Hello,

We are a start-up that takes shopping from convenience stores to flats nearby. We need a small four-wheeled delivery robot for pavements, with a lidded cargo bin that locks. We plan 50 a year, and the first ten must be with customers within six months. We can spend about 9,000 euros on each robot and 30,000 on tooling in all.

It carries 25 kg in at least 35 litres. Staff must be able to lift the bin out for washing without tools. With the lid shut it may be 750 mm long, 650 wide and 700 high, because it parks beside the till, and it has to turn round in a 1 m aisle. Two people lift it into a van, so keep it under 55 kg empty.

Loaded, it should do 6 km/h, climb a 15° ramp and stay put there if the power fails. Our paving is up to 10 mm out of flat under one wheel, and all four wheels should stay on the ground. It works in rain and spray, to IPX4. A charge must last 8 hours at a mean draw of 100 W; our depot handles 36 V packs.

Our navigation computer is fixed: 105 x 124 x 50 mm, 20 W at 12 V, cooled through its base. It needs camera pictures all round.

People will lean on the open lid, so its hinges must take 90 N at the top edge. Anyone nearby must be able to stop the robot. When it is dead, our staff must be able to push it home and open the locked bin, and nobody else should.

Please tell us what you would build.

Kind regards,
Operations

The designer's answer:

**What the ramp and the aisle ask**

At the limits, 55 + 25 = 80 kg on 15° pulls back with 80 × 9.81 × sin 15° = 203 N. On a 222 mm tyre that is 22.5 N m, or 5.6 N m a wheel if all four drive. For shocks I take three times the static load. Someone may also lift one end by the locked lid: half of 73 kg (48 of its own, 25 of cargo), or 360 N at the latch.

| Choice | Taken | Why the others lose |
|---|---|---|
| Turning | Four driven wheels, skidding | A steered axle, even pivoting about the rear axle's middle, sweeps 1.23 m. Two driven wheels with castors need 11.3 N m each on the ramp. |
| Battery | Flat, under the bin | Stood behind the bin, its 110 mm makes the 650 mm body 760 long, or cuts the bin from 41 to 30 litres. |
| Wheels | On sprung arms | On a rigid frame one wheel lifts off uneven paving. |
| Body | Formed in two halves | Injection tools this large would use up the tooling money. A one-piece tub narrows above and below its widest line and locks on its tool. |

The wheels stand 448 mm apart lengthwise and 490 across. From the floor up come a pan for battery and electronics (89 to 225 mm), a deck (top at 244), the bin (brim at 528) and the lid (597).

**Drive, brakes and axle**

Gearless hub motors leave the pan free and roll easily when pushed. Each gives 8 N m rated and 20 peak. The ramp needs 5.6 plus rolling resistance. Turning on the spot at a tyre friction of 0.7 needs about 73 × 9.81 / 4 × 0.7 × 224/245 × 0.111 = 13 N m, and 18 at a friction of 1. Such turns are for seconds only.

Spring-applied brakes of 10 N m sit on all four wheels. Two would hold 20 N m against 22.5. Each has a latching hand release with a switch, and the switches are in series with the stop button, so nothing drives with a handle left over.

The axle is hollow for the motor cable: 15 mm outside, 9 inside. At three times static load, 537 N × 58 mm / 260 mm³ gives 120 MPa at the flat by which the axle is held, or 240 with its notch; hardened 420 steel yields above 1,000. Two 6003 bearings carry the wheel.

**Keeping drive torque out of the springs**

If the motor were fixed to its 100 mm arm, 20 N m would change the wheel load by 200 N. At about 7.8 N/mm that is 26 mm, more than the travel of 12 up and 15 down. So the axle turns freely in the arm, and a knuckle with a link 54 mm higher takes the torque to the frame as 370 N.

The coils (4 mm wire, 30 mm mean diameter, 5 turns) give 19 N/mm. Their lever ratio of 0.64 makes that 7.8 at the wheel, so 25 kg lowers the body by 8 mm. One wheel 10 mm high shares the twist among four springs and changes each wheel's load by about 19 N, out of 118 N when empty.

**A lid that is leaned on and locked**

Two cranked arms carry the lid on an 8 mm shaft. They reach round the body's edge from inside, so the pivot is hidden. A 90 N push, 628 mm above the shaft, puts about 27 N m into each and 36 MPa at its upright.

Two torsion springs give 2 × 0.039 N m/° × 92.5° = 7.2 N m when shut, against about 6 of lid weight, so the unlatched lid rises a little. A rotary damper slows it.

A servo turns the latch claw. About 25 N of the seal's 48 N (1.59 m at 30 N/m) and 2 N from the springs reach the latch. Drawing them down over a ramp of 4 in 12 takes 27 × (0.33 + 0.2) × 0.046 = 0.66 N m. That is just over the 0.65 rated, but lasts under a second, and the peak is 2. The claw has its own pivot, so a pull on the lid bypasses the servo. Without power, a key draws a lock core from the front and a rod through its barrel frees the claw.

**What fifty a year allows**

| Pieces | Material | Process | What it asks of the shape |
|---|---|---|---|
| Tub halves, lid skin | ASA | Thermoformed, routed, painted | Draft; openings cut afterwards |
| Bin, rim, liner, lower body | ABS | Thermoformed, routed | Draft, rounded corners |
| Camera band | Smoked PC | Routed from 10 mm sheet | Pockets open below |
| Lamp housings, cups, guards, hubcaps | PA12 | Printed in nylon powder | No tool |
| Lenses, light bars | Resin | Printed, lacquered | No tool |
| Frame | 6061 | Sawn tube, laser-cut cheeks, welded | Screwed stays hold the pivot gap |
| Pan, deck, hatch, strap | 5052 | Laser-cut, some folded | Flat or simple bends |
| Arms, knuckles, cranks, latch post, striker | 6061 | Milled | Mostly flat profiles |
| Wheel shells and covers | 6061 | Turned | Bearing seats bored with their mating seats |
| Axles | 420 stainless | Turned, hardened, ground | Seats ground in one setting |

Motors, brakes, drivers, dampers, tyres, battery and sensors are bought.

**Power, sight and cables**

A 36 V, 25 Ah pack feeds two dual motor drivers through a 30 A fuse and a contactor. The computer lies on the pan's floor, and the lower body leaves that floor bare to the air for cooling.

Eight 120° cameras look through the band to the front and sides; two 170° ones sit in the rear wall. Each motor's cable runs unbroken from the stator to the pan, so no plug sits in the spray. The price is a bend of 22 to 25 mm at the axle's mouth, where 34 mm (five diameters) would be usual. A cable that may flex so tightly must be found, or the bend given more room.

**Building and reaching it**

1. Weld the frame; fit pan, arms and electronics; close the deck.
2. Fit the lower body. Build each wheel on the bench, then push its axle in behind its cable.
3. Lower the bonded tub over the deck.
4. Add the collar with cameras, hinge and latch, then lid and rim.
5. Strap in the battery through the hatch, shut it and drop in the bin.

For service, the bin lifts out by two grips, and the hatch beneath it opens to battery and plugs.

**Check against the brief**

- 25 kg and 35 litres: met; 41 litres, with the deck at 74 MPa under three times the load and the hatch, as a beam between its side screws, at 740 × 239 / 8 / 291 mm³ = 76 MPa; 5052-H32 yields at 193. The bin lifts out without tools.
- Size: met; 670 × 566 × 597 mm, within 750 × 650 × 700.
- 1 m aisle: met; it sweeps about 850 mm.
- 55 kg: to be tested; 48 kg by estimate, without the foot, second button, handle locks and larger pack asked for below. The sum may prove a few kilograms low, so the first robot must be weighed with them on.
- 6 km/h: met; 172 rpm gives 7.2.
- 15° ramp: met; 5.6 and about 0.7 for rolling, of 8 N m a wheel climbing, 40 N m of brakes against 22.5.
- 10 mm out of flat: met; when empty, a wheel keeps at least 118 − 19 = 99 N.
- 8 hours at 100 W on 36 V: met on paper with a new, warm pack; it takes 800 of the 810 Wh that nine tenths of the pack give. There is little reserve for cold or aged cells, so a larger pack, its room and its weight have to be worked out.
- IPX4: to be tested. The squeeze of the lid, rim and collar seals depends on formed parts.
- Computer and all-round view: the computer fits, on a 12 V supply of 36 W, and the fields overlap. How hot its base gets at 20 W isn't shown and must be calculated. Blind spots close to the body are to be tested.
- 90 N on the lid: missed in part, the rest to be tested. The hinge arms bear it at 36 MPa, where 6061-T6 yields at 240, but the plate bonded into the lid has yet to prove it. At each arm the stop peg loads the shaft with 28 N m / 28.5 mm = 1,000 N, beside a pin hole; its stress there needs a sum, and the shaft more thickness if it yields. The robot itself starts to tip at about that push. While the lid is open, with or without power, a foot must stand on the ground further back than the rear wheels touch it; its drive and weight have to be worked out.
- Stop: missed in part. There is only one button, at the rear, so someone in front has to go round to it. A second one must go in the front wall, in series with the first; room for it among the lamps and sensors has to be found.
- Push home and open when dead: met for your staff by brake releases and key, but steering it loaded takes about 73 × 9.81 / 2 × 0.7 × 448/559 = 200 N sideways at one end, which they should try. Missed in part for others: the bin stays locked, but the brake handles need no key, so a stranger could push the robot away. Each handle needs a lock that only your staff's key opens; whether it fits behind the tyre has to be worked out.
- Ten in six months: to be proven; no long-lead moulds are needed.
- 9,000 and 30,000 euros: not costed; quotes must settle both. Formed shells, printed small parts, cut sheet and bought motor kits serve them.

Two more weak spots: long skid turns would overheat the motors, so the drivers need a time limit, and the lid springs work at about 1,050 MPa, which I estimate at 100,000 openings with little to spare, so a pair must be cycled before release.

Next steps:

1. Draw the foot, front button and handle locks; the model that follows has none of them yet.
2. Try them on the first robot, the lid with the bin lifted out, when the robot is lightest.
3. Release it only then: all three hold it up, since a robot that tips, can't be stopped or rolls away can hurt someone.

design.py (build123d, millimetres) builds the pieces and their assembly, and ends with product, the parts list, where each made piece names the folder of its shop programs. Its other words: bodies: what moves as one, the first standing still; joins: how the copies of a body hold; joints: a tree, each at 0 in the pose drawn; stops: copies that meet at the end of a range; loops: pins that close a linkage; rolls: how it runs on the floor; springs: their two ends; order: each copy with the way it comes from, and how far; show: about six seconds of the product at work; along: threaded on before the wire is fixed; bends: pressed aside as the other moves; carries: the load of its use; yearly: how many are made in a year; spec: the ratings, loads, sizes and flows of such a product; drives: what moves each axis; tools: tool points with their payload; harnesses: wires and cables with their ends, holds and runs, cut to length. Part 1 of 4:

FILE: design.py
"""Four-wheeled pavement delivery robot with a lidded cargo bin. The front is at -x, its left side at -y."""

import math
from functools import cache

from build123d import *


# Axes
CORNERS = {"front left": (-1, -1), "rear left": (1, -1), "rear right": (1, 1), "front right": (-1, 1)}
WHEEL_X, WHEEL_Y, TYRE_R = 224, 245, 111
ARM_L, BUMP, DROOP = 100, 7, 8.5  # degrees: 12 mm up and 15 mm down at the wheel
BUMP_TOUCH = 5.5  # from here on the arm squeezes its rubber stop
PIVOT_X = WHEEL_X - ARM_L
HINGE_X, HINGE_Z, LID_OPEN = 306, 489, 88.5
CLAW_X, CLAW_Z, CLAW_OPEN = -269, 466, 30

# Body. Its plan is eight tangent arcs; rows are (height, half length, half width).
PLAN_A, PLAN_B, SIDE_R, END_R, CORNER_R = 321, 252, 1800, 900, 160
TUB_ROWS = [(96, 283, 244), (170, 301, 248), (240, 313, 251), (335, 323, 254), (425, 325, 255), (522, 320, 251)]
WALL, SILL_Z, ARCH_R, GLUE_LINE = 3, 112, 128, 0.18
TUB_TOP_FRONT, TUB_TOP_REAR, TUB_STEP_X = 501, 506, (12, 20)
BAND_TOP, BAND_INSET, BAND_REBATE, BAND_POCKET = 511, (0.5, 16.5), 4, 7.2
RIM_ROWS, RIM_WALL = [(4, 501), (8, 511), (13.5, 517.5), (23, 524.5), (36, 528)], 2.5  # (inset, height)
RIM_Z = RIM_ROWS[-1][1]
# Both rain seals are squeezed by a third, about 2 mm; the formed rim and tub stray 0.5 each way
RIM_FOOT, RIM_GASKET, COLLAR_GASKET_T, COLLAR_GASKET_BEVEL = BAND_TOP + 1, (5, 5, 1), 6.5, 2  # width, height, wall
LEDGE_W, LEDGE_Z, BIN_GASKET = 12, RIM_Z - WALL - 2.5, (8, 3.5)  # the bin's flange laps this ledge of the rim
LOWER_ROWS = [(86, 287, 236), (240, 308, 240.5)]
WELL_R, WELL_Y, WELL_DRAFT = 125, 193, 1.5
ARM_GAP_X, ARM_GAP_Y, ARM_GAP_Z = (140, 264), 122, 189  # the lower body's opening for each swing arm
BELLY_GAP = (436, 176, 20)  # it leaves the pan bare to the air
LID_ROWS = [(0, 78), (140, 72), (240, 53), (290, 29), (321, 0), (341, -40), (354, -100)]  # (distance from the middle, height)
LID_Z, LID_RAKE = 517, 0.19  # the crown rises toward the hinge
LINER_T, LINER_EDGE, LAND_H, LINER_SLOPE, DISH_H = 2, 1, 17, (8, 30), 12
LID_PLATE_Z = LAND_H + LINER_T + GLUE_LINE
MOUTH = (243, 213, 110)  # the rim's opening: half length, half width, corner radius
BIN_FLOOR_Z, BIN_INSET, BIN_DRAFT, BIN_PLAY, FOAM_T, INSULATION_T = 256, 22, 3, 1, 10, 8
SEAL, SEAL_INSET = (10, 9, 1.5), 7  # width, height, wall
GRIP, GRIP_Z = (90, 22, 30), 505  # width, reach, height
SEAM_STRIP_W, SEAM_STRIP_Z = 30, (250, 470)
# The keeper's key draws the core of a lock in the front; a rod through its barrel then opens the latch without power
RELEASE_D, RELEASE_Z, BARREL_D, BARREL_L, BARREL_HOLE = 6, CLAW_Z - 20, 12, 13, 12.2

# Lamps, by their outlines from the side
EYE_X, EYE_Z, EYE_SIZE, EYE_BEARING = -286, 454, (36, 62), 37.5
BAR_X, BAR_SIZE = -268, (43, 15)
TAIL_X, TAIL_Z, TAIL_SIZE, TAIL_BEARING, BEZEL = 287, 460, (37, 54, 13), 36, 2.5
LAMP_DEPTH, LAMP_PLAY = 18, 0.25
LAMP_LAP = 8  # a housing runs this far past its board, and is bonded to the tub all round its window
EYE_LEDGE = 1.8  # a ledge this thick runs under each seam of the eye, and as far to both sides of it
BEZEL_LIP_R = 0.45  # the bezel's lip over the tail lens is rounded
TAIL_SEAT = WALL + 2  # the tail lens is bonded to a ledge this far under the skin
EYE_BOARD_R, EYE_BOARD_BAR, TAIL_BOARD = 37, (60, 28), (82, 66, 18)
EYE_SCREWS, TAIL_SCREWS = [(-32, 0), (16, 28), (16, -28)], [(-32, 0), (32, 0)]
PILOT_SIZE = (24, 7)  # the green side light
SONAR_Y, SONAR_Z, SONAR_D = 106, 300, 20
CUP_Y, CUP_D, CUP_DEPTH, CUP_Z = 63, (50, 90), (28, 21), 400  # recesses for the switch and the stop button
SWITCH_UP, SOCKET_UP, DISH_FLOOR_R = 9, -12, 28

# Frame
TUBE, TUBE_WALL, RAIL_W, RAIL_Y, FRAME_TOP, CROSS_X, RAIL_MITRE = 25, 2, 50, 150, 240, 274, 40
RAIL_IN, RAIL_OUT = RAIL_Y - RAIL_W / 2, RAIL_Y + RAIL_W / 2
RAIL_HALF = CROSS_X + TUBE / 2 - RAIL_W / 2 * math.tan(math.radians(RAIL_MITRE))
RAIL_NUTS, CROSS_NUTS, RIVET_NUT_D, CLINCH_D, HEAD_WAY = (-170, 0, 170), (-80, 80), 7, 6.4, 11
CHEEK_T, CHEEK_X, CHEEK_Z = 5, 142, 95
# Two turned stays are screwed between each pair of cheeks before it is welded, and stay in: they hold the gap at the pivots to 0.05
STAY_D, STAY_AT, STAY_HOLE = 16, (58, 110), (5.5, 11.3)
SHEET_T, BEND_R = 2, 2
PAN_PLAY = 1  # a side, between the folded pan and the welded frame
PAN_X, PAN_Y, PAN_Z, PAN_TOP = CROSS_X - TUBE / 2 - PAN_PLAY, RAIL_IN - CHEEK_T - PAN_PLAY, LOWER_ROWS[0][0] + WALL, 225
FLOOR_Z, PAN_CORNER = PAN_Z + SHEET_T, BEND_R + SHEET_T + 1
PLATE_T, BEAM_T, DECK_Z, DECK_PLAN, SPRAY_PLAN = 3, 10, FRAME_TOP + 1, (308, 241), (311.9, 249.6)
DECK_TOP, COLLAR_Z, COLLAR_INSET = DECK_Z + PLATE_T, TUB_TOP_FRONT - PLATE_T, 7
# At 0.2 N m a rim screw presses the ledge with 5 MPa on its post and 13 under its head
RIM_POST_D, RIM_POST_L = 10, LEDGE_Z - RIM_WALL - TUB_TOP_FRONT
PAD_T, PAD_SQUEEZED = 3, 2  # EPDM sponge under the hatch and the battery's strap
HATCH_GAP, HATCH, HATCH_Z = (390, 220, 12), (436, 254, 12), DECK_TOP + PAD_SQUEEZED
UPRIGHT, UPRIGHT_Y = 16, 110
CARRIER_X, CARRIER_Z, CARRIER_SIZE, CARRIER_PITCH = -CROSS_X - UPRIGHT / 2, 330, (236, 140, 6), 110
BLOCK_W, BLOCK_H, SIDE_BLOCK, END_BLOCK, TOP_BLOCK = 22, 14, (70, 228), (296, 84), (110, 226)
REAR_BLOCK = (299.5, 28)  # a straight driver reaches it between the cups
RIM_POSTS = [(70, MOUTH[1] - SEAL_INSET), (MOUTH[0] - SEAL_INSET, 85)]
BELLY_SCREWS = [(242, 98), (92, 103)]
HATCH_SCREWS = [(207, 70), (70, 119.5)]
MOTOR_GLAND, BRAKE_GLAND, GLAND_RISE, GLAND_BEND, MOTOR_CABLE_D, BRAKE_CABLE_D = (160, 195), (190, 174), 13, 9.5, 6.8, 5.2
DRAINS, DRAIN_D = [(-205, 75), (205, 40)], 8
GROMMET_X, GROMMET_Y, GROMMET_D = 240, 45, 30
GROMMET_BORES = {"Bus grommet": [(0, 4.2)], "USB grommet": [(-5, 4.2), (5, 4.2)], "Rear grommet": [(-4, 7), (7, 4.2)]}  # (y, diameter)
VENT, VENT_X = (110, 11), -295  # it lets the buzzer's sound and the latch's drip out through the lower body

# Suspension, in the arm's plane from its pivot
ARM_W, ARM_R, PIN_D, BUSH_D, PIN_HEAD = 47.5, 14, 12, 14, (18, 4, 14)  # head: diameter, height, across flats
STOP_R, STOP_ANGLE, SLEEVE_D = 42, 150, 20
LUG, DAMPER_L, DAMPER_ANGLE, EYE_W, FORK_W, FORK_FLOOR = (68, 30), 100, 145, 16, 18.4, 19
DAMPER_STROKE = [-11, 12]  # the bump takes 8 of the 12
SPACER_L, SPACER_D, SPACER_SPIGOT = 16.4, (18, 12.1), (15, 7.5)  # 1.2 of side play, for the rail's width and the welds beside it
# The damper's lower eye turns on two bushes and a shoulder screw ISO 7379 that lies in both ears; each is diameter, length
SHOULDER, SHOULDER_NECK, SHOULDER_THREAD, SHOULDER_HEAD, SHOULDER_SINK = (8, 30), (4.6, 2.6), (6, 11), (13, 5.5), (14, 7.2)
SHOULDER_SEAT = -13.25
# 19 N/mm, 7.8 at the wheel: level with 22 kg aboard, 1 mm lower with 25 kg and 7 mm higher when empty
COIL_WIRE, COIL_D, COIL_TURNS, COIL_FITTED, COIL_FREE = 4, 34, 5, 66, 76
# The axle turns freely in the arm. Knuckle, link and arm make a parallelogram, so that the torque of motor and brake
# goes into the frame and leaves the springs alone.
BUSH_FLANGE, END_PLAY = 1, 0.1
LINK_H, LINK_T, LINK_R, LINK_BUSH_D, LINK_SLEEVE = 54, 5, 10, 14, (12, 6.2, 6.3)
# Each sleeve's spigot takes the link's 370 N in a reamed hole (12 MPa); its M6, at 7 kN, presses the shoulder's 54 mm2 with 130 MPa
LINK_SEAT, LINK_SPIGOT = 8.7, 3.8
LINK_Y = RAIL_OUT + CHEEK_T + BUSH_FLANGE + END_PLAY
KNUCKLE_Y, KNUCKLE_T, KNUCKLE_STEP = LINK_Y + LINK_T + BUSH_FLANGE + END_PLAY, 12, 43
AXLE_D, AXLE_BUSH_D, AXLE_EYE_L, AXLE_EYE_Y, ARM_RELIEF = 15, 17, 36, LINK_Y + LINK_T, 84
CLAMP_SIZE, CLAMP_PITCH, CLAMP_GAP = (36, 11.5, 10), 23, 0.3
BRAKE_D, BRAKE_T, BRAKE_PCD, BRAKE_DISC, BRAKE_DISC_Z = 90, 19, 76, 68, (12.5, 16)
HANDLE_ANGLE, HANDLE_THROW, HANDLE_L, HANDLE_W, HANDLE_Z = 45, 20, 95, 12, (8.5, 11)  # the brake's hand release
RELEASE_SWITCH, RELEASE_SWITCH_R, BRAKE_BOOT = (20, 10, 6.4), 51, (9, 4)  # the switch is closed only while the handle is home

# Hub motor: (radius, place along the axle from the tyre's middle, outward)
RIM_R, FLANGE_R, RIM_HALF, FLANGE_Z, MAGNET_R, COVER_PCD = 78, 83, 21, 25, 68, 146
STACK_HALF, WINDING_HALF, STATOR_BORE_R, AIR_GAP_R = 16, 19.5, 38, 60
BEARING_Z, BEARING_SEAT = (21, -31), 17.49  # 6003: 17 x 35 x 10, tight in N7 seats, with 0.2 of float on an h6 axle
SHELL_FACE = [(22, 34), (23, 33), (23, FLANGE_Z), (FLANGE_R - 0.5, FLANGE_Z), (FLANGE_R, FLANGE_Z - 0.5), (FLANGE_R, RIM_HALF)]
SHELL_SEAT = [(RIM_R - 1, -RIM_HALF), (RIM_R, 1 - RIM_HALF), (RIM_R, RIM_HALF)]
SHELL_BORE = [(MAGNET_R + 0.5, -RIM_HALF), (MAGNET_R, 1 - RIM_HALF), (MAGNET_R, STACK_HALF), (65, STACK_HALF), (65, 21), (18, 21),
    (BEARING_SEAT, 21.5), (BEARING_SEAT, 31), (15, 31), (15, 32)]
CAP_GROOVE = (22, FLANGE_Z, 28)  # grooves: root radius, from, to
COVER_BOSS = [(21.5, -40), (22, -39.5), (22, -27), (24, -FLANGE_Z), (FLANGE_R - 0.5, -FLANGE_Z), (FLANGE_R, 0.5 - FLANGE_Z),
    (FLANGE_R, -RIM_HALF)]
COVER_SPIGOT = [(MAGNET_R - 0.53, -16.5), (MAGNET_R - 0.03, -17), (MAGNET_R - 0.03, -RIM_HALF)]
ENCODER_R, ENCODER_Z = 31, -21.5  # a recess, turned with the bearing's seat, centres the encoder's ring
COVER_BORE = [(63, -16.5), (63, -21), (ENCODER_R + 0.05, -21), (ENCODER_R + 0.05, ENCODER_Z), (18, ENCODER_Z), (BEARING_SEAT, -22),
    (BEARING_SEAT, -31), (15, -31), (15, -40)]
O_RING_GROOVE, BOSS_FLATS, BOSS_FLAT_Z = (66.8, -20.2, -18), 40, -27.5  # the brake's disc floats on the flats
AXLE_END, AXLE_FLAT, AXLE_BORE, AXLE_BORE_END, LEAD_HOLE, LEAD_HOLE_Z = -100, 6.3, 9, -8, 9, -12
SHOULDER_Z, JOURNAL_R = KNUCKLE_Y + KNUCKLE_T - WHEEL_Y, AXLE_D / 2 - 0.015  # the shoulder stops on the knuckle
AXLE_NOSE = [(8, 30.5), (8.5, 30), (8.5, 20.8), (9.7, 20.8), (10.02, 20), (10.02, -4), (11, -4), (11, -21)]
AXLE_SHANK = [(7, AXLE_END), (JOURNAL_R, AXLE_END + 0.5), (JOURNAL_R, SHOULDER_Z), (8.2, SHOULDER_Z), (8.5, SHOULDER_Z + 1), (8.5, -21)]
AXLE_WASHER_T, AXLE_MOUTH, POTTING_Z = 1, (12, 6), (-86, -46)  # the cable's jacket is potted in the bore, and bends in its flared mouth
CLIP_Z = AXLE_EYE_Y - AXLE_EYE_L - BUSH_FLANGE - END_PLAY - AXLE_WASHER_T - WHEEL_Y
CLIP_GROOVE = (7.15, CLIP_Z - 1.1, CLIP_Z)  # DIN 471 15 x 1
KEY_W, KEY_L, KEY_Z, KEY_FLOOR, KEYWAY_TOP = 6, 14, 5, 6.5, 12.8  # DIN 6885 A 6 x 6 x 14
CARRIER_TOP, STATOR_PIN_Z, STATOR_PIN_DEPTH = STACK_HALF + 1.5, 10, 14
CARRIER_RIM = [(STATOR_BORE_R - 0.53, -4), (STATOR_BORE_R - 0.03, -3.5), (STATOR_BORE_R - 0.03, STACK_HALF),
    (STATOR_BORE_R + 2, STACK_HALF), (STATOR_BORE_R + 2, CARRIER_TOP)]
CARRIER_BORE = [(10.5, -4), (10, -3.5), (10, CARRIER_TOP)]
ENCODER_SCREWS = [(27, -6), (27, 6)]
CAP_R, CAP_CROWN, CAP_SLOT, CAP_SLOT_R = 81.5, 38, (46, 11), 49
TYRE_W, TREAD_BLOCKS, TYRE_STRETCH, BEAD_SQUEEZE = 56, 28, 0.5, 1

# Lid hinge and latch
CRANK_Y, CRANK_W, CRANK_LIMB, CRANK_ELBOW, CRANK_BLEND = 62, 16, (28, 47), (-37, -20), 2
CRANK_END, HINGE_DROP = LID_Z - HINGE_Z + LID_PLATE_Z, COLLAR_Z - HINGE_Z
CRANK_SLOT_X, DAM_X, CRANK_DAM, STRIKER_DAM = HINGE_X - CRANK_LIMB[1] - 1.5, 250, (21, 2), (25.5, 3)  # dams: clear width, wall
CRANK_BOLT_X, CRANK_GRIP = HINGE_X - sum(CRANK_LIMB) / 2, 43
SHAFT_D, SHAFT_PLAY, SHAFT_L, LID_DAMPER_HALF, LID_DAMPER_Y = 8, 0.05, 176, 8, 6.3
HINGE_BLOCK, HINGE_BLOCK_Y, HINGE_BLOCK_SCREWS, HINGE_NOSE = (-35, 7, 18), 71.2, (-28.5, -11), -22  # from, to, width
# Two springs of rectangular, oil-tempered chrome-silicon wire lift the unlatched lid by about 15 degrees
TORSION_WIRE, TORSION_R, TORSION_PITCH, TORSION_WIND, TORSION_TURN = 3.1, 7.1, 2.9, 12 * 360 + 160, 137
TORSION_WIRE_T = 2.5  # along the coil's axis; coiling thickens the wire's inner edge
TORSION_Y, TORSION_LEGS, TORSION_PRELOAD = 16.1, (41, 31), 4
ARBOR_D, ARBOR_Y, ARBOR_L = (10, 8.1), 14.5, 39.3  # wound up, the coils' bore is 10.8
# A block beside the damper is the shaft's third bearing, and holds the pin that the springs' long legs press with 100 N each
SPRING_BLOCK, SPRING_BLOCK_Y, SPRING_BLOCK_SCREWS, SPRING_EAR = (-7, 25, 12), -8.3, (13, 21), (9, 6)  # the ear: reach, width
ANCHOR_REACH, ANCHOR_L = 36, 45
PEG_D, PEG_L, PEG_Y, PEG_REACH = 6, 30, 78, 26  # its inner end takes the spring, its outer end is the lid's stop
# A linear Hall sensor measures the lid's gap: 25 mT shut, 13 at 3 mm, 8 at 5. The claw, which catches from 6 mm, starts at 3.
# The bin counts as locked only while the servo reports the claw within 2 degrees of home and the gap is under 1.5 mm.
CLAW_T, CLAW_REACH, CLAW_PLAY, CLAW_RAMP = 3, 46, 0.6, (12, 4)
STRIKER_SCREW_Y, MAGNET_Y, MAGNET_H = 16, 26, 5
SERVO_Y, SERVO_HOLES = -18.5, [(x, y) for x in (-5, 5) for y in (14.65, -34.85)]  # standard servo: holes 49.5 x 10
SERVO_WINDOW, SERVO_WINDOW_Y = (20.5, 41), -10.1  # standard servo: case 20 x 40.4
LATCH_W, LATCH_TOP, LATCH_BOTTOM, LATCH_PITCH, GUARD_PITCH = 32, COLLAR_Z - CLAW_Z, -42, 16, 23
LATCH_POST_Y, CLAW_PIN_D, CLAW_PIN_SEAT, CLAW_BORE = 3.7, 6, 5.97, 6.1
LATCH_BEAM_X = (-256.5, -244.5)

# Blind threads: size, depth of the thread, depth of the core hole
CORE = {3: 2.5, 4: 3.3, 5: 4.2, 6: 5, 8: 6.8}
COVER_THREAD, CLAMP_THREAD, PIN_THREAD, UPRIGHT_THREAD = (4, 10, 13), (5, 12, 15), (6, 12, 16), (6, 15, 19)
LATCH_THREAD, SERVO_THREAD, STAY_THREAD, POST_THREAD = (4, 9, 12), (3, 5, 7.5), (5, 13, 16), (3, 8)  # the post is drilled through

# Electrics
BATTERY, STRAP_W, STRAP_LEG_X, STRAP_SCREW_X, STRAP_END_X = (140, 200, 110), 40, 73, 87, 96
STRAP_H = BATTERY[2] + PAD_SQUEEZED
DRIVER, DRIVER_Z, DRIVER_PITCH = (150, 97, 31), 154, (140, 86)
COMPUTER, COMPUTER_AT, COMPUTER_PITCH = (105, 124, 50), (-157, 0), (86, 104)
CONTACTOR_AT, FUSE_AT, UNIT_PITCH = (188, 70), (126, 70), 44
PCB_T, STANDOFF_L, LOCK_STANDOFF_L = 1.6, 10, 20
POWER_BOARD, POWER_BOARD_AT = (120, 140), (162, -40)
BODY_BOARD, BODY_BOARD_AT = (116, 84), (-38, 0)
LOCK_BOARD, LOCK_BOARD_AT, LOCK_PITCH = (34, 14), (-272, 23), 25
BOARD_EDGE = 5
MODEM, MODEM_AT, MODEM_PITCH = (62, 50, 22), (64, -5), 46
RADAR, RADAR_AT, RADAR_PITCH = (56, 44, 16), (-43, 56), 40  # it looks through plain wall, beside the seam
HUB, HUB_AT, HUB_PITCH = (32, 64, 18), [(-264, 64), (264, 0)], 52
# Eight cameras look through the band's higher front half, each with 120 degrees across and the ground from 0.6 m on
CAMERA_X, CAMERA_Y, CAMERA_BEARINGS, CAMERA_LEAD, CAMERA_SCREWS = 38, 44, (26, 76), -30, [(-22, -11.5), (-22, 11.5)]
LENS_D, LENS_L, LENS_Z, LENS_INSET, LENS_GAP, LENS_POCKET = 8, 12, 4.2, 5, 0.5, (18, 16, 2.5)
REAR_CAMERA_Y, REAR_CAMERA_Z, REAR_CAMERA_D, REAR_CAMERA_L, REAR_CAMERA_HOLE = 35, 459, 18, 20, 18.5
GNSS, GNSS_BEARING, GNSS_INSET, AERIAL, AERIAL_AT = (25, 25, 8), 58, 32, (100, 20, 1.5), (-100, 365)
PILOT_LEAD_HOLE, PILOT_LED, PANEL_DEPTH, COLLAR_BUSH_D = (0, 225), (-13, -6), 28, 12
EYE_NETS, TAIL_NETS = ["+12V", "BROW", "CHEEK", "BAR"], ["+12V", "TAIL", "FLASH"]  # the plugs, from pin 1 on
BUS_NETS, CAN_NETS = ["+12V", "GND", "CANH", "CANL"], ["CANH", "CANL", "GND", "ENABLE"]
ENCODER_NETS = ["+5V", "GND", "ENC_A", "ENC_B", "HALL_U", "HALL_V", "HALL_W"]
SERVO_NETS, LOCK_NETS = ["GND", "+5V", "SERVO", "CLAW"], ["+3V3", "LID", "GND"]
CHAIN_NETS = ["CHAIN1", "CHAIN2", "CHAIN3", "CHAIN4", "ENABLE"]  # from the stop button through the four brakes' release switches
REAR_NETS = ["KEY", "KEY_ON", "CHARGE", "GND", "+12V", "COIL", "SAFE", "CHAIN1", "LAMPS", "TAIL", "FLASH_L", "LAMPS", "TAIL", "FLASH_R"]

LOW, HIGH = (Align.CENTER, Align.CENTER, Align.MIN), (Align.CENTER, Align.CENTER, Align.MAX)
FLIP, UP, DOWN, ACROSS = Rot(180, 0, 0), (0, 0, 1), (0, 0, -1), (1, 0, 0)


# ---------------------------------------------------------------- Shared geometry


def frame(origin, z, x=None):
    return Plane(origin, x_dir=x, z_dir=z).location


def facing(origin, z):
    """A frame that looks along z and keeps its y upright."""
    return frame(origin, z, Vector(UP).cross(Vector(z)))


def polar(r, angle):
    return Vector(r, 0).rotate(Axis.Z, angle)


def four(x, y):
    return [(sx * x, sy * y) for sx, sy in CORNERS.values()]


def grid(pitch, centre=(0, 0)):
    return [(centre[0] + x, centre[1] + y) for x, y in four(pitch[0] / 2, pitch[1] / 2)]


def pair(pitch, centre=(0, 0)):
    return [(centre[0] + k * pitch / 2, centre[1]) for k in (-1, 1)]


def board_holes(size, centre=(0, 0)):
    return grid([s - 2 * BOARD_EDGE for s in size], centre)


def circles(d, places):
    """Round holes in the open sketch."""
    with Locations(*places):
        Circle(d / 2, mode=Mode.SUBTRACT)


def drilled(d, depth, places):
    """Holes in the open part, each down the z axis of its place."""
    with Locations(*places):
        Cylinder(d / 2, depth, align=HIGH, mode=Mode.SUBTRACT)


def blind_threads(sizes, places):
    size, thread_depth, hole_depth = sizes
    drilled(size, thread_depth, places)
    drilled(CORE[size], hole_depth, places)


def rod(d, z0, z1, at=(0, 0), mode=Mode.ADD):
    with Locations((*at, z0)):
        Cylinder(d / 2, z1 - z0, align=LOW, mode=mode)


def block(xs, ys, zs, mode=Mode.ADD):
    with Locations(tuple(sum(span) / 2 for span in (xs, ys, zs))):
        Box(*(abs(b - a) for a, b in (xs, ys, zs)), mode=mode)


def hexagon(across, z0, z1, mode=Mode.ADD):
    with BuildSketch(Plane.XY.offset(z0)) as flats:
        RegularPolygon(across / 2, 6, major_radius=False)
    extrude(flats.sketch, z1 - z0, mode=mode)


def spun(points, mode=Mode.ADD):
    """Revolves a (radius, z) outline in the open part."""
    with BuildSketch(Plane.XZ) as half:
        Polygon(*points, align=None)
    revolve(half.sketch, Axis.Z, mode=mode)


def groove(root, z0, z1):
    spun([(root, z0), (root + 3, z0), (root + 3, z1), (root, z1)], Mode.SUBTRACT)


def sleeve(outer, inner, z0, z1):
    with BuildPart() as part:
        rod(outer, z0, z1)
        if inner:
            rod(inner, z0, z1, mode=Mode.SUBTRACT)
    return part.part


def level_edges(part, z):
    return part.edges().filter_by(Plane.XY).filter_by_position(Axis.Z, z - 0.01, z + 0.01)


def corner_centre(a=PLAN_A, b=PLAN_B):
    """The centre of the corner arc that touches both the side arc and the end arc."""
    side, end = Vector(0, b - SIDE_R), Vector(a - END_R, 0)
    r1, r2, d, way = SIDE_R - CORNER_R, END_R - CORNER_R, (end - side).length, (end - side).normalized()
    along = (r1**2 - r2**2 + d**2) / (2 * d)
    return side + way * along + Vector(way.Y, -way.X) * math.sqrt(r1**2 - along**2)


def plan(inset=0, z=0, a=PLAN_A, b=PLAN_B):
    """The body's outline from above."""
    c, r = corner_centre(a, b), CORNER_R - inset
    u, v = (c - Vector(a - END_R, 0)).normalized(), (c - Vector(0, b - SIDE_R)).normalized()
    e, m, s = c + u * r, c + (u + v).normalized() * r, c + v * r
    half = [(e.X, -e.Y), (a - inset, 0), (e.X, e.Y), (m.X, m.Y), (s.X, s.Y), (0, b - inset), (-s.X, s.Y), (-m.X, m.Y)]
    points = [(k * x, k * y, z) for k in (1, -1) for x, y in half]
    return Wire([Edge.make_three_point_arc(points[i], points[i + 1], points[(i + 2) % 16]) for i in range(0, 16, 2)])


def mouth(inset=0, z=0):
    """The outline of the cargo opening."""
    with BuildSketch(Plane.XY.offset(z)) as outline:
        RectangleRounded(2 * (MOUTH[0] - inset), 2 * (MOUTH[1] - inset), MOUTH[2] - inset)
    return outline.sketch.face().outer_wire()


@cache
def tub_body(inset=0):
    return Solid.make_loft([plan(inset, *row) for row in TUB_ROWS])


def on_skin(start, way):
    """The frame on the tub's outside where a ray from within meets it."""
    hits = tub_body().find_intersection_points(Axis(start, way))
    return facing(*max(hits, key=lambda hit: hit[0].dot(Vector(way))))


def lamp_frame(sx, sy, z, bearing):
    c, way = corner_centre(*TUB_ROWS[4][1:]), polar(1, bearing)
    return on_skin((sx * c.X, sy * c.Y, z), (sx * way.X, sy * way.Y, 0))


def camera_frame(side, bearing, centre=corner_centre(), r=CORNER_R):
    """On the collar, at a bearing from straight ahead on one of the outline's arcs, with x looking out."""
    way = polar(1, bearing)
    x, y, _ = Vector(centre) + way * r
    return frame((-x, side * y, 0), UP, (-way.X, side * way.Y, 0))


SIDES = (-1, 1)
WHEELS = [facing((sx * WHEEL_X, sy * WHEEL_Y, TYRE_R), (0, sy, 0)) for sx, sy in CORNERS.values()]
ARMS = [facing((sx * PIVOT_X, sy * RAIL_Y, TYRE_R), (0, -sx, 0)) for sx, sy in CORNERS.values()]
STOP_AT, DAMPER_TOP = polar(STOP_R, STOP_ANGLE), Vector(LUG) + polar(DAMPER_L, DAMPER_ANGLE)
PIN_HOLES = [(PIVOT_X + p.X, TYRE_R + p.Y) for p in (STOP_AT, Vector(), DAMPER_TOP)]
DECK_SCREWS = [(x, k * RAIL_Y) for k in SIDES for x in RAIL_NUTS] + [(k * CROSS_X, y) for k in SIDES for y in CROSS_NUTS]
BELLY_NUTS = [p for screw in BELLY_SCREWS for p in four(*screw)]
HATCH_NUTS = [p for screw in HATCH_SCREWS for p in four(*screw)]
RELEASE = on_skin((0, 0, RELEASE_Z), (-1, 0, 0))
HINGE = facing((HINGE_X, 0, HINGE_Z), (0, -1, 0))
LID = Location((HINGE_X, 0, HINGE_Z), (0, LID_OPEN, 0)) * Pos(-HINGE_X, 0, LID_Z - HINGE_Z)
PEG_AT, ANCHOR_AT = (Vector(-TORSION_R - (TORSION_WIRE + PEG_D) / 2, reach).rotate(Axis.Z, TORSION_TURN + wind)
    for reach, wind in ((-PEG_REACH, TORSION_WIND), (ANCHOR_REACH, 0)))
EYES = [lamp_frame(-1, k, EYE_Z, EYE_BEARING) for k in SIDES]
TAILS = [lamp_frame(1, k, TAIL_Z, TAIL_BEARING) for k in SIDES]
SONARS = [on_skin((0, k * SONAR_Y, SONAR_Z), (-1, 0, 0)) for k in SIDES]
CUPS = [on_skin((0, k * CUP_Y, CUP_Z), (1, 0, 0)) for k in SIDES]
CAMERA_ARCS = [(math.degrees(math.asin(CAMERA_Y / END_R)), (PLAN_A - END_R, 0), END_R), *[(bearing,) for bearing in CAMERA_BEARINGS],
    (math.degrees(math.acos(CAMERA_X / SIDE_R)), (0, PLAN_B - SIDE_R), SIDE_R)]
CAMERAS = [camera_frame(k, *arc) for arc in CAMERA_ARCS for k in SIDES]
REAR_CAMERAS = [on_skin((0, k * REAR_CAMERA_Y, REAR_CAMERA_Z), (1, 0, 0)) for k in SIDES]
GNSS_AT = camera_frame(1, GNSS_BEARING) * Pos(-GNSS_INSET, 0, TUB_TOP_FRONT)  # the collar is its ground plane, with only plastic above
HUB_SCREWS = [(x, y + k * HUB_PITCH / 2) for x, y in HUB_AT for k in SIDES]


# ---------------------------------------------------------------- Shells and lamps


def eye_outline(grow=0, disc=True, bar=True):
    with BuildSketch() as outline:
        if disc:
            with Locations((EYE_X, EYE_Z)):
                Ellipse(EYE_SIZE[0] / 2 + grow, EYE_SIZE[1] / 2 + grow)
        if bar:
            with Locations((BAR_X, EYE_Z)):
                SlotOverall(BAR_SIZE[0] + 2 * grow, BAR_SIZE[1] + 2 * grow)
    return outline.sketch


def tail_outline(grow=0):
    with BuildSketch() as outline:
        with Locations((TAIL_X, TAIL_Z)):
            RectangleRounded(TAIL_SIZE[0] + 2 * grow, TAIL_SIZE[1] + 2 * grow, TAIL_SIZE[2] + grow)
    return outline.sketch


def skin_patch(outline, outer, inner):
    """What lies within an outline, seen from the left, between two depths under the tub's skin."""
    with BuildPart() as patch:
        with BuildSketch(Plane.XZ):
            add(outline)
        extrude(amount=300, dir=(0, -1, 0))
        add(tub_body(outer), mode=Mode.INTERSECT)
        add(tub_body(inner), mode=Mode.SUBTRACT)
    return patch.part


def handed(left, side):
    return left if side < 0 else mirror(left, Plane.XZ)


@cache
def make_tub_half(side):
    # The halves meet in the middle of the front and the back
    with BuildSketch() as view:
        Polygon((-340, SILL_Z), (340, SILL_Z), (340, TUB_TOP_REAR), (TUB_STEP_X[1], TUB_TOP_REAR), (TUB_STEP_X[0], TUB_TOP_FRONT),
            (-340, TUB_TOP_FRONT), align=None)
        with Locations(*pair(2 * (WHEEL_X + ARCH_R), (0, TYRE_R))):
            SlotCenterToCenter(2 * ARCH_R, 2 * ARCH_R, mode=Mode.SUBTRACT)
        add([eye_outline(), tail_outline()], mode=Mode.SUBTRACT)
    with BuildPart() as half:
        add(skin_patch(view.sketch, 0, WALL))
        split(bisect_by=Plane.XZ.offset(GLUE_LINE / 2))
        drilled(SONAR_D, 10, [SONARS[0] * Pos(0, 0, 2)])
        drilled(REAR_CAMERA_HOLE, 10, [REAR_CAMERAS[0] * Pos(0, 0, 2)])
        drilled(BARREL_HOLE, 10, [RELEASE * Pos(0, 0, 2)])
        if side > 0:
            mirror(about=Plane.XZ, mode=Mode.REPLACE)
        drilled(CUP_D[side > 0], 10, [CUPS[side > 0] * Pos(0, 0, 2)])
    return half.part


def make_seam_strip():
    with BuildPart() as strip:
        block((290, 330), (-SEAM_STRIP_W / 2, SEAM_STRIP_W / 2), SEAM_STRIP_Z)
        add(tub_body(WALL), mode=Mode.INTERSECT)
        add(tub_body(2 * WALL), mode=Mode.SUBTRACT)
        drilled(BARREL_HOLE, 10, [Rot(0, 0, 180) * RELEASE])
    return strip.part


def block_frame(x, y, z):
    """At a fixing block's screw, with x square to the wall that the block is bonded to."""
    on_end = abs(x) > abs(y)
    centre = Vector(math.copysign(END_R - PLAN_A, -x), 0) if on_end else Vector(0, math.copysign(SIDE_R - PLAN_B, -y))
    return frame((x, y, z), UP, Vector(x, y) - centre)


def make_tub_block(screw, z, hole):
    with BuildPart() as lug:
        with BuildSketch():
            with Locations((16, 0)):
                RectangleRounded(48, BLOCK_W, 5)
            circles(hole, [(0, 0)])
        extrude(amount=BLOCK_H)
        add(tub_body(WALL).moved(block_frame(*screw, z).inverse()), mode=Mode.INTERSECT)
    return lug.part


@cache
def lower_body(inset=0, top=260):
    """The dark lower body as a solid, with its four wheel wells."""
    (z0, a0, b0), (z1, a1, b1) = LOWER_ROWS
    rows = [(z, a0 + (a1 - a0) * (z - z0) / (z1 - z0), b0 + (b1 - b0) * (z - z0) / (z1 - z0)) for z in (z0 + inset, top)]
    r = WELL_R + inset
    with BuildPart() as well:
        with BuildSketch(Plane.XZ.offset(WELL_Y - 10)):
            with BuildLine():
                arch = CenterArc((WHEEL_X, TYRE_R), r, 90, 86)
                foot = arch @ 1 + (arch % 1) * 60
                Polyline(arch @ 1, foot, (400, foot.Y), (400, TYRE_R + r), arch @ 0)
            make_face()
        extrude(amount=100, dir=(0, -1, 0))
        split(bisect_by=Plane((0, inset - WELL_Y, z0), z_dir=Vector(0, -1, 0).rotate(Axis.X, WELL_DRAFT)))
        fillet([e for e in well.faces().sort_by(Axis.Y)[-1].edges() if e.center().X < 390 and e.center().Z > foot.Y + 1], 5 + inset)
        mirror(about=Plane.XZ)
        mirror(about=Plane.YZ)
    with BuildPart() as body:
        add(Solid.make_loft([plan(inset, *row) for row in rows], ruled=True))
        fillet(body.faces().sort_by(Axis.Z)[0].edges(), 7 - inset)
        add(well.part, mode=Mode.SUBTRACT)
        fillet(body.edges(Select.NEW), 6 - inset)
    return body.part


def arm_gaps():
    with BuildSketch() as gaps:
        with Locations(*four(sum(ARM_GAP_X) / 2, ARM_GAP_Y + 42)):
            RectangleRounded(ARM_GAP_X[1] - ARM_GAP_X[0], 84, 11)
    return gaps.sketch


def make_lower_body():
    with BuildPart() as body:
        add(lower_body())
        add(lower_body(WALL, 270), mode=Mode.SUBTRACT)
        split(bisect_by=Plane.XY.offset(LOWER_ROWS[1][0]), keep=Keep.BOTTOM)
        extrude(arm_gaps(), ARM_GAP_Z, mode=Mode.SUBTRACT)
        with BuildSketch():
            RectangleRounded(*BELLY_GAP)
        extrude(amount=PAN_Z + 1, mode=Mode.SUBTRACT)
        drilled(5.5, 5, [(*p, PAN_Z + 1) for p in BELLY_NUTS])
    return body.part


def band_pockets():
    """Rooms for the side lights, open below."""
    with BuildSketch() as pockets:
        with Locations(*[(0, k * (PLAN_B - sum(BAND_INSET) / 2)) for k in SIDES]):
            RectangleRounded(PILOT_SIZE[0] + 0.4, BAND_INSET[1] + 8, 2.5)
    return pockets.sketch


def band_rebate():
    """The room for the tub's higher rear edge."""
    with BuildSketch() as rebate:
        add(Face(plan(-6)))
        add(Face(plan(BAND_REBATE)), mode=Mode.SUBTRACT)
        split(bisect_by=Plane.YZ.offset(TUB_STEP_X[0] - 2))
        fillet(rebate.vertices().group_by(Axis.X)[0], 3.2)
    return rebate.sketch


def lens_pockets():
    """Open below and behind, each leaves a window of the band before its lens; the open claw takes one more."""
    with BuildSketch() as pockets:
        with Locations(*CAMERAS, Pos(-PLAN_A, 0) * Rot(0, 0, 180)), Locations((LENS_GAP - LENS_INSET, 0)):
            RectangleRounded(*LENS_POCKET, align=(Align.MAX, Align.CENTER))
    return pockets.sketch


def make_band():
    with BuildPart() as band:
        with BuildSketch():
            add(Face(plan(BAND_INSET[0]), [plan(BAND_INSET[1])]))
        extrude(amount=BAND_TOP - TUB_TOP_FRONT)
        extrude(band_rebate(), TUB_TOP_REAR - TUB_TOP_FRONT + GLUE_LINE, mode=Mode.SUBTRACT)
        extrude(band_pockets(), BAND_POCKET, mode=Mode.SUBTRACT)
        extrude(lens_pockets(), 2 * LENS_Z, mode=Mode.SUBTRACT)
    return band.part


@cache
def rim_body(inset=0):
    profile = Edge.make_spline([Vector(row) for row in RIM_ROWS], [Vector(0.3, 1), Vector(1, 0.02)])
    rows = [profile @ (k / 8) + (profile % (k / 8)).rotate(Axis.Z, -90) * inset for k in range(9)]
    return Solid.make_loft([plan(row.X, round(row.Y, 2)) for row in rows])


def rim_openings():
    with BuildSketch() as openings:
        add(Face(mouth(LEDGE_W)))
        with Locations(*[(CRANK_SLOT_X, k * CRANK_Y) for k in SIDES]):  # no finger fits beside a crank
            RectangleRounded(70, CRANK_W + 4, 3.5, align=(Align.MIN, Align.CENTER))
        with Locations((CLAW_X, 0)):
            RectangleRounded(18, 22, 3.5)
    return openings.sketch


def rim_recess(grow=0):
    rows = [(0.5, LEDGE_Z - grow), (0.2, RIM_Z - 2 - 0.4 * grow), (-3.8, RIM_Z + 2 - 0.4 * grow)]
    with BuildPart() as recess:
        loft([Face(mouth(inset - grow, z)) for inset, z in rows], ruled=True)
        fillet(recess.faces().sort_by(Axis.Z)[0].edges(), 2 + grow)
    return recess.part


def make_rim():
    with BuildPart() as under:
        add(rim_body(RIM_WALL))
        add(rim_recess(RIM_WALL), mode=Mode.SUBTRACT)
    with BuildPart() as rim:
        add(rim_body())
        add(rim_recess(), mode=Mode.SUBTRACT)
        add(under.part, mode=Mode.SUBTRACT)
        split(bisect_by=Plane.XY.offset(RIM_FOOT))
        extrude(rim_openings(), RIM_Z + 1, mode=Mode.SUBTRACT)
        with Locations(*[(*p, LEDGE_Z) for p in RIM_SCREWS]):
            CounterSinkHole(1.7, 3.4, 5, counter_sink_angle=90)
    return rim.part


def make_rim_post():
    size, depth = POST_THREAD
    with BuildPart() as post:
        add(sleeve(RIM_POST_D, CORE[size], 0, RIM_POST_L))
        drilled(size, depth, [FLIP, Pos(0, 0, RIM_POST_L)])
    return post.part


def make_tape(outline, inset, width, high):
    """A gasket of foam tape along the plan or the cargo opening."""
    with BuildPart() as tape:
        extrude(Face(outline(inset - width / 2), [outline(inset + width / 2)]), high, UP)
    return tape.part


def make_dam(x, y, width, wall):
    """A wall from collar to rim round one of the rim's slots: rain that gets in there drops past the cameras to the deck."""
    with BuildPart() as dam:
        with BuildSketch(Plane.XY.offset(TUB_TOP_FRONT)):
            with Locations((x + math.copysign(40, x), y)):
                RectangleRounded(88, width + 2 * wall, 2)
                RectangleRounded(80, width, 2, mode=Mode.SUBTRACT)
            add(Face(plan(BAND_INSET[1] + GLUE_LINE)), mode=Mode.INTERSECT)
        extrude(amount=RIM_Z - TUB_TOP_FRONT)
        add(rim_body(RIM_WALL + 0.5), mode=Mode.INTERSECT)
    return dam.part


def make_crank_dam(side):
    return make_dam(DAM_X, side * CRANK_Y, *CRANK_DAM)


def make_striker_dam():
    with BuildPart() as dam:  # its end stands on the latch beam
        add(make_dam(-DAM_X, 0, *STRIKER_DAM))
        block((LATCH_BEAM_X[0] - GLUE_LINE, 0), (-30, 30), (COLLAR_Z, TUB_TOP_FRONT + BEAM_T + GLUE_LINE), Mode.SUBTRACT)
    return dam.part


def bin_inset(z):
    return BIN_INSET + (RIM_Z - z) * math.tan(math.radians(BIN_DRAFT))


def bin_body(grow, flange, top):
    """The room in the bin with the space over its flange, grown by a wall."""
    floor, brim = BIN_FLOOR_Z + WALL - grow, RIM_Z - grow
    with BuildPart() as body:
        loft([Face(mouth(bin_inset(z) - grow, z)) for z in (floor, brim)], ruled=True)
        fillet(body.faces().sort_by(Axis.Z)[0].edges(), 20 + grow)
        extrude(Face(mouth(-flange, brim)), top - brim, UP)
        fillet([e for e in level_edges(body, brim) if e.distance_to(mouth(-flange, brim)) > 1], 6 - grow)
    return body.part


def make_bin():
    with BuildPart() as tub:
        add(bin_body(WALL, -BIN_PLAY, 540))
        add(bin_body(0, 30, 550), mode=Mode.SUBTRACT)
    return tub.part


def make_bin_grip():
    """Bonded inside each end of the bin; four fingers hook under it."""
    (width, reach, high), t = GRIP, WALL
    with BuildPart() as grip:
        with BuildSketch(Plane.YZ) as section:
            Polygon((0, 0), (0, reach), (-10, reach), (-10, reach - t), (-t, reach - t), (-t, t), (-high, t), (-high, 0), align=None)
            fillet(section.vertices().filter_by_position(Axis.Y, 1, reach + 1), 1.2)
        extrude(amount=width / 2, both=True)
    return grip.part


def make_foam(length, width, thick=FOAM_T):
    with BuildPart() as slab:
        with BuildSketch():
            RectangleRounded(length, width, 8)
        extrude(amount=thick)
    return slab.part


def make_side_insulation():
    return make_foam(2 * (MOUTH[0] - MOUTH[2]), 200, INSULATION_T)


def make_end_insulation():
    return make_foam(2 * (MOUTH[1] - MOUTH[2]), 200, INSULATION_T)


def make_floor_insulation():
    return make_foam(*HATCH_GAP[:2], BIN_FLOOR_Z - HATCH_Z - SHEET_T)


def plan_reach(way):
    """How far the plan's outline lies from its middle in a direction of the first quadrant."""
    corner, end, side = corner_centre(), Vector(PLAN_A - END_R, 0), Vector(0, PLAN_B - SIDE_R)

    def hit(centre, r):
        return way.dot(centre) + math.sqrt(r**2 - centre.length**2 + way.dot(centre) ** 2)

    if (corner - end).cross(way * hit(end, END_R) - end).Z < 0:
        return hit(end, END_R)
    if (corner - side).cross(way * hit(side, SIDE_R) - side).Z > 0:
        return hit(side, SIDE_R)
    return hit(corner, CORNER_R)


@cache
def lid_body(inset=0, below=0):
    """The lid's dome as a solid: the plan shrinks toward the crown along the profile, in one smooth face."""
    profile = Edge.make_spline([Vector(-r, h) for r, h in LID_ROWS[:0:-1]] + [Vector(row) for row in LID_ROWS])

    def point(u, v):
        flat = Vector(u * PLAN_A, v * PLAN_B)
        share = flat.length / plan_reach(Vector(abs(flat.X), abs(flat.Y)).normalized())
        r, h, _ = profile @ (0.5 + 0.4 * share)
        x, y, _ = flat * (r / PLAN_A / share)
        return Vector(x, y, h * (1 + LID_RAKE * x / PLAN_A))

    def under(u, v, e=0.01):
        return point(u, v) - (point(u + e, v) - point(u - e, v)).cross(point(u, v + e) - point(u, v - e)).normalized() * inset

    steps = [k / 19 for k in range(-19, 20, 2)]
    dome = Face.make_surface_from_array_of_points([[under(u, v) for u in steps] for v in steps], tol=0.05)
    return Solid.extrude(dome, (0, 0, -150)).split(Plane.XY.offset(-below))


def make_lid_skin():
    with BuildPart() as skin:
        add(lid_body(0, -GLUE_LINE))
        add(lid_body(WALL, 1), mode=Mode.SUBTRACT)
    return skin.part


def liner_body(grow, edge, below):
    """The space under the lid's liner, grown by a wall: flange, slope, seal land and dish."""
    foot, land, shift = grow - LINER_T, LAND_H + grow, grow / 3
    with BuildPart() as body:
        extrude(Face(plan(edge, foot)), below, DOWN)
        add(Solid.make_loft([plan(LINER_SLOPE[0] - shift, foot), plan(LINER_SLOPE[1] - shift, land)], ruled=True))
        add(Solid.make_loft([mouth(14 - shift, land), mouth(30 - shift, land + DISH_H)], ruled=True))
        _, flange, seat, dish = body.faces().filter_by(Plane.XY).sort_by(Axis.Z)
        fillet(flange.inner_wires()[0].edges() + seat.inner_wires()[0].edges(), 6 - grow)
        _, flange, seat, dish = body.faces().filter_by(Plane.XY).sort_by(Axis.Z)
        fillet(seat.outer_wire().edges() + dish.edges(), 4 + grow)
    return body.part


def liner_openings():
    with BuildSketch() as openings:
        with Locations(*[(CRANK_BOLT_X, k * CRANK_Y) for k in SIDES]):
            RectangleRounded(22, CRANK_W + 3, 2.5)
    return openings.sketch


def make_lid_liner():
    with BuildPart() as liner:
        add(liner_body(LINER_T, LINER_EDGE, 8))
        add(liner_body(0, -10, 12), mode=Mode.SUBTRACT)
        extrude(liner_openings(), 40, mode=Mode.SUBTRACT)
        drilled(4.5, 30, [(CLAW_X, k * STRIKER_SCREW_Y, 30) for k in SIDES])
    return liner.part

def make_hollow_seal(path, width, high, wall):
    """A ring of D-profile that stands on its flat back."""
    with BuildPart() as seal:
        for inset, mode in ((0, Mode.ADD), (wall, Mode.SUBTRACT)):
            with BuildSketch(Plane.XZ) as section:
                with Locations((path.bounding_box().max.X, high / 2)):
                    Rectangle(width - 2 * inset, high - 2 * inset)
                fillet(section.vertices().group_by(Axis.Y)[-1], 0.45 * width - inset)
            sweep(path=path, mode=mode)
    return seal.part


def make_lid_seal():
    return make_hollow_seal(mouth(SEAL_INSET), *SEAL)


def make_collar_gasket():
    """Stuck round the collar's edge and backed by the band; its bevel leads it into the tub."""
    root = PLAN_A - COLLAR_INSET
    with BuildPart() as seal:
        with BuildSketch(Plane.XZ) as section:
            with Locations((root, 0)):
                Rectangle(COLLAR_GASKET_T, PLATE_T, align=Align.MIN)
            chamfer(section.vertices().sort_by_distance((root + COLLAR_GASKET_T, 0))[0], COLLAR_GASKET_BEVEL)
        sweep(path=plan(COLLAR_INSET))
    return seal.part


def make_rim_gasket():
    """It stands on the band's inner edge and bears on the rim's slope from within; the rim's foot drips outside it."""
    return make_hollow_seal(plan(BAND_INSET[1] - RIM_GASKET[0] / 2), *RIM_GASKET)


def eye_board_outline():
    with BuildSketch() as outline:
        Circle(EYE_BOARD_R)
        with Locations((EYE_BOARD_BAR[0] / 2, 0)):
            SlotOverall(*EYE_BOARD_BAR)
        fillet(outline.vertices().filter_by_position(Axis.X, 30, 36), 4)
    return outline.sketch


def make_eye_housing(side):
    back = Plane(EYES[0]).offset(-LAMP_DEPTH)
    lens_window = eye_outline(-EYE_LEDGE, bar=False) - eye_outline(EYE_LEDGE, disc=False)
    ledge = eye_outline(LAMP_LAP) - lens_window - eye_outline(-EYE_LEDGE, disc=False)
    with BuildPart() as chamber:
        with BuildSketch(back):
            Circle(27)
            with Locations((25, 0)):
                SlotOverall(50, 10)
        extrude(amount=LAMP_DEPTH)
        add(skin_patch(ledge, 0, WALL + EYE_LEDGE), mode=Mode.SUBTRACT)
    with BuildPart() as housing:
        with BuildSketch(back):
            add(eye_board_outline())
            with Locations((-LAMP_LAP / 2, 0)):
                SlotCenterToCenter(LAMP_LAP, 2 * EYE_BOARD_R)
        extrude(amount=LAMP_DEPTH)
        add(tub_body(WALL), mode=Mode.INTERSECT)
        add(chamber.part, mode=Mode.SUBTRACT)
        drilled(2.3, 9.5, [back.location * Pos(*p) * FLIP for p in EYE_SCREWS])
    return handed(housing.part, side)


def make_eye_lens(side):
    return handed(skin_patch(eye_outline(-LAMP_PLAY, bar=False) - eye_outline(disc=False), 1, WALL), side)


def make_light_bar(side):
    return handed(skin_patch(eye_outline(-LAMP_PLAY, disc=False), -1, WALL), side)


def make_tail_housing(side):
    back, (length, height, corner) = Plane(TAILS[0]).offset(-LAMP_DEPTH), TAIL_BOARD
    with BuildPart() as housing:
        with BuildSketch(back):
            with Locations((LAMP_LAP / 2, 0)):
                RectangleRounded(length + LAMP_LAP, height, corner)
        extrude(amount=LAMP_DEPTH)
        add(tub_body(WALL), mode=Mode.INTERSECT)
        add(skin_patch(tail_outline(-LAMP_PLAY) - tail_outline(-BEZEL), -0.5, TAIL_SEAT))
        with BuildSketch(back):
            RectangleRounded(40, 40, 12)
        extrude(amount=LAMP_DEPTH - 4.5, mode=Mode.SUBTRACT)
        add(skin_patch(tail_outline(-BEZEL), -1, TAIL_SEAT), mode=Mode.SUBTRACT)
        bezel = housing.faces().filter_by(lambda face: bool(face.inner_wires())).sort_by(Axis(back.origin, back.z_dir))[-1]
        fillet(bezel.inner_wires()[0].edges(), BEZEL_LIP_R)
        drilled(2.3, 8.5, [back.location * Pos(*p) * FLIP for p in TAIL_SCREWS])
    return handed(housing.part, side)


def make_tail_lens(side):
    with BuildSketch() as flutes:
        with Locations(*[(TAIL_X, TAIL_Z + z) for z in (-17, -4, 4, 17)]):
            Rectangle(TAIL_SIZE[0], 1.6)
    with BuildPart() as lens:
        add(skin_patch(tail_outline(-BEZEL - LAMP_PLAY), -1, TAIL_SEAT))
        add(skin_patch(flutes.sketch, -2, 0), mode=Mode.SUBTRACT)
    return handed(lens.part, side)


def make_side_light():
    with BuildPart() as guide:
        with BuildSketch():
            RectangleRounded(*PILOT_SIZE, 3)
        extrude(amount=-12)
        fillet(guide.faces().sort_by(Axis.Z)[-1].edges(), 0.8)
        rod(3.1, -12, -6, mode=Mode.SUBTRACT)  # for a 3 mm LED
    return guide.part


def cup_roof(r, depth):
    """It keeps drips from the terminals behind the open cup."""
    with BuildSketch(Plane.XY.offset(-depth - 1)) as arch:
        Circle(r)
        Circle(r - 2, mode=Mode.SUBTRACT)
        split(bisect_by=Plane.XZ.offset(-r / 3), keep=Keep.BOTTOM)
    extrude(arch.sketch, PANEL_DEPTH + 4, DOWN)


def make_switch_cup():
    r, depth = CUP_D[0] / 2 - 0.2, CUP_DEPTH[0]
    with BuildPart() as cup:
        spun([(0, -depth), (r - 2, -depth), (r - 2, 0), (r - 1, 1), (r + 2.5, 1), (r + 3.5, -0.2), (r, -0.2), (r, -depth - 1),
            (r - 1, -depth - 2), (0, -depth - 2)])
        cup_roof(r - 0.5, depth)
        drilled(16.2, depth + 3, [(0, SWITCH_UP, 0)])
        drilled(12.2, depth + 3, [(0, SOCKET_UP, 0)])
    return cup.part


def make_stop_cup():
    """A wide dish: the button's head stands 6 mm out of the skin for a palm, with 20 mm round it for the fingers that reset it."""
    r, depth, floor = CUP_D[1] / 2 - 0.2, CUP_DEPTH[1], DISH_FLOOR_R
    with BuildPart() as cup:
        spun([(r - 2, -4), (r - 2, 0), (r + 3, 0), (r + 3.5, -0.5), (r + 3.5, -4)])
        add(tub_body().moved(CUPS[1].inverse()), mode=Mode.SUBTRACT)  # its lip lies on the skin
        spun([(0, -depth), (floor, -depth), (r - 2.5, -5), (r - 2.5, 0), (r, 0), (r, -5.5), (floor + 1, -depth - 2), (0, -depth - 2)])
        cup_roof(floor - 4, depth)
        drilled(16.2, depth + 3, [(0, 0, 0)])
    return cup.part


# ---------------------------------------------------------------- Wheels


def make_tyre():
    half, bore, bead = TYRE_W / 2, RIM_R - TYRE_STRETCH, RIM_HALF + BEAD_SQUEEZE
    with BuildPart() as tyre:
        with BuildSketch(Plane.XZ):
            with BuildLine():
                Polyline((bore, 0), (bore, bead), (FLANGE_R + 0.3, bead), (FLANGE_R + 0.3, half - 2), (FLANGE_R + 2, half),
                    (97, half), (98, half - 1))
                shoulder = ThreePointArc((98, half - 1), (106, 21), (TYRE_R - 1, 12))
                RadiusArc(shoulder @ 1, (TYRE_R, 0), 72.5)
                mirror(about=Plane.XZ)
            make_face()
            with Locations((TYRE_R, -7), (TYRE_R, 7)):
                Rectangle(5, 2.5, mode=Mode.SUBTRACT)
        revolve(axis=Axis.Z)
        with PolarLocations(106, TREAD_BLOCKS):
            with Locations(*[Pos(0, 0, 21 * k) * Rot(0, -38 * k, 0) * Rot(28 * k, 0, 0) for k in SIDES]):
                Box(5, 2.5, 24, mode=Mode.SUBTRACT)
    return tyre.part


def cap_dome(inset):
    with BuildPart() as dome:
        with BuildSketch(Plane.XZ) as half:
            with BuildLine():
                crown = TangentArc((0, CAP_CROWN - inset), (CAP_R - inset, 31.5 - inset), tangent=(1, 0))
                Polyline(crown @ 1, (CAP_R - inset, FLANGE_Z), (0, FLANGE_Z), crown @ 0)
            make_face()
            fillet(half.vertices().group_by(Axis.X)[-1].sort_by(Axis.Y)[-1], 5 - inset)
        revolve(axis=Axis.Z)
    return dome.part


def make_hubcap():
    root, _, catch = CAP_GROOVE
    with BuildPart() as inside:
        with BuildSketch(Plane.XZ) as hook:  # three snap hooks, sloped on both sides so that a hand pulls the cap off
            Polygon((root + 1.2, 25.6), (root + 2.4, 25.6), (root + 2.4, 40), (root + 1.2, 40), (root + 1.2, catch + 0.28),
                (root + 0.5, catch - 0.7), (root + 0.5, catch - 1), align=None)
        for angle in (15, 135, 255):
            revolve(hook.sketch.rotate(Axis.Z, angle), Axis.Z, 30)
        with BuildSketch(Plane.XY.offset(FLANGE_Z + 1)):
            with Locations((0, CAP_SLOT_R)):
                SlotOverall(CAP_SLOT[0] + 4, CAP_SLOT[1] + 4, rotation=90)
        extrude(amount=15)
        add(cap_dome(1), mode=Mode.INTERSECT)
    with BuildPart() as cap:
        add(cap_dome(0))
        add(cap_dome(2), mode=Mode.SUBTRACT)
        add(inside.part)
        with BuildSketch():
            with Locations((0, CAP_SLOT_R)):
                SlotOverall(*CAP_SLOT, rotation=90)
        extrude(amount=CAP_CROWN, mode=Mode.SUBTRACT)
        fillet(cap.faces().sort_by(SortBy.AREA)[-1].inner_wires()[0].edges(), 1.5)
    return cap.part


COVER_SCREWS = [tuple(polar(COVER_PCD / 2, 60 * k))[:2] for k in range(6)]
BRAKE_SCREWS = [tuple(polar(BRAKE_PCD / 2, 90 * k))[:2] for k in range(4)]
KNUCKLE_SCREWS, BRAKE_LEAD = BRAKE_SCREWS[:3], polar(BRAKE_PCD / 2, HANDLE_ANGLE)
STATOR_PIN = frame((-STATOR_BORE_R, 0, STATOR_PIN_Z), (-1, 0, 0))


def make_wheel_shell():
    with BuildPart() as shell:
        spun([(0, SHELL_FACE[0][1]), *SHELL_FACE, *SHELL_SEAT[::-1], *SHELL_BORE, (0, SHELL_BORE[-1][1])])
        groove(*CAP_GROOVE)
        blind_threads(COVER_THREAD, [Pos(*p, -RIM_HALF) * FLIP for p in COVER_SCREWS])
    return shell.part


def make_wheel_cover():
    with BuildPart() as cover:
        spun([*COVER_BOSS, *COVER_SPIGOT[::-1], *COVER_BORE])
        groove(*O_RING_GROOVE)
        drilled(4.5, 30, COVER_SCREWS)
        for k in SIDES:  # the flats drive the brake disc
            block((k * BOSS_FLATS / 2, k * 30), (-20, 20), (-45, BOSS_FLAT_Z), Mode.SUBTRACT)
    return cover.part


AXLE_FLARE = [(AXLE_MOUTH[0] / 2, AXLE_END), (AXLE_BORE / 2, AXLE_END + AXLE_MOUTH[1])]


def make_axle():
    with BuildPart() as axle:
        r = AXLE_BORE / 2
        spun([(0, AXLE_NOSE[0][1]), *AXLE_NOSE, *AXLE_SHANK[::-1], *AXLE_FLARE, (r, AXLE_BORE_END),
            (0, AXLE_BORE_END + r * math.tan(math.radians(20)))])
        groove(*CLIP_GROOVE)
        block((-10, 10), (-10, -AXLE_FLAT), (SHOULDER_Z - KNUCKLE_T, SHOULDER_Z), Mode.SUBTRACT)
        with BuildSketch(Plane.XZ.offset(KEY_FLOOR)):
            with Locations((0, KEY_Z)):
                SlotOverall(KEY_L, KEY_W, rotation=90)
        extrude(amount=5, mode=Mode.SUBTRACT)
        drilled(LEAD_HOLE, 12, [frame((0, 12, LEAD_HOLE_Z), (0, 1, 0))])
    return axle.part


def make_circlip():
    with BuildPart() as clip:  # DIN 471 15 x 1
        with BuildSketch():
            with Locations((0, 0.4)):
                Circle(8.95)
            with Locations((0, -8)):
                RectangleRounded(8, 5.5, 1.5)
            Circle(CLIP_GROOVE[0], mode=Mode.SUBTRACT)
            with Locations((0, -9)):
                Rectangle(1, 6, mode=Mode.SUBTRACT)
            circles(1.7, pair(4.4, (0, -8.9)))
        extrude(amount=1)
    return clip.part


def make_key():
    with BuildPart() as key:
        with BuildSketch(Plane.XZ.offset(KEY_FLOOR)):
            with Locations((0, KEY_Z)):
                SlotOverall(KEY_L, KEY_W, rotation=90)
        extrude(amount=KEY_W)
    return key.part


def make_stator_carrier():
    with BuildPart() as carrier:
        spun([*CARRIER_RIM, *CARRIER_BORE[::-1]])
        block((-KEY_W / 2, KEY_W / 2), (-KEYWAY_TOP, 0), (-10, 20), Mode.SUBTRACT)
        drilled(3.4, 30, [(*p, 20) for p in ENCODER_SCREWS])
        drilled(3, STATOR_PIN_DEPTH + 1, [STATOR_PIN])
    return carrier.part


def make_stator():
    with BuildPart() as stator:
        add(sleeve(86, 2 * STATOR_BORE_R, -STACK_HALF, STACK_HALF))
        add(sleeve(2 * AIR_GAP_R, 2 * AIR_GAP_R - 5, -STACK_HALF, STACK_HALF))
        with PolarLocations(AIR_GAP_R - 1, 18, start_angle=10):
            Box(6, 2.5, 40, mode=Mode.SUBTRACT)
        with PolarLocations(AIR_GAP_R - 10, 18):  # the wound teeth
            Box(17, 13, 2 * WINDING_HALF)
        block((-STATOR_BORE_R - 2.5, 0), (-1.55, 1.55), (-STACK_HALF, STACK_HALF), Mode.SUBTRACT)  # its keyway
    return stator.part
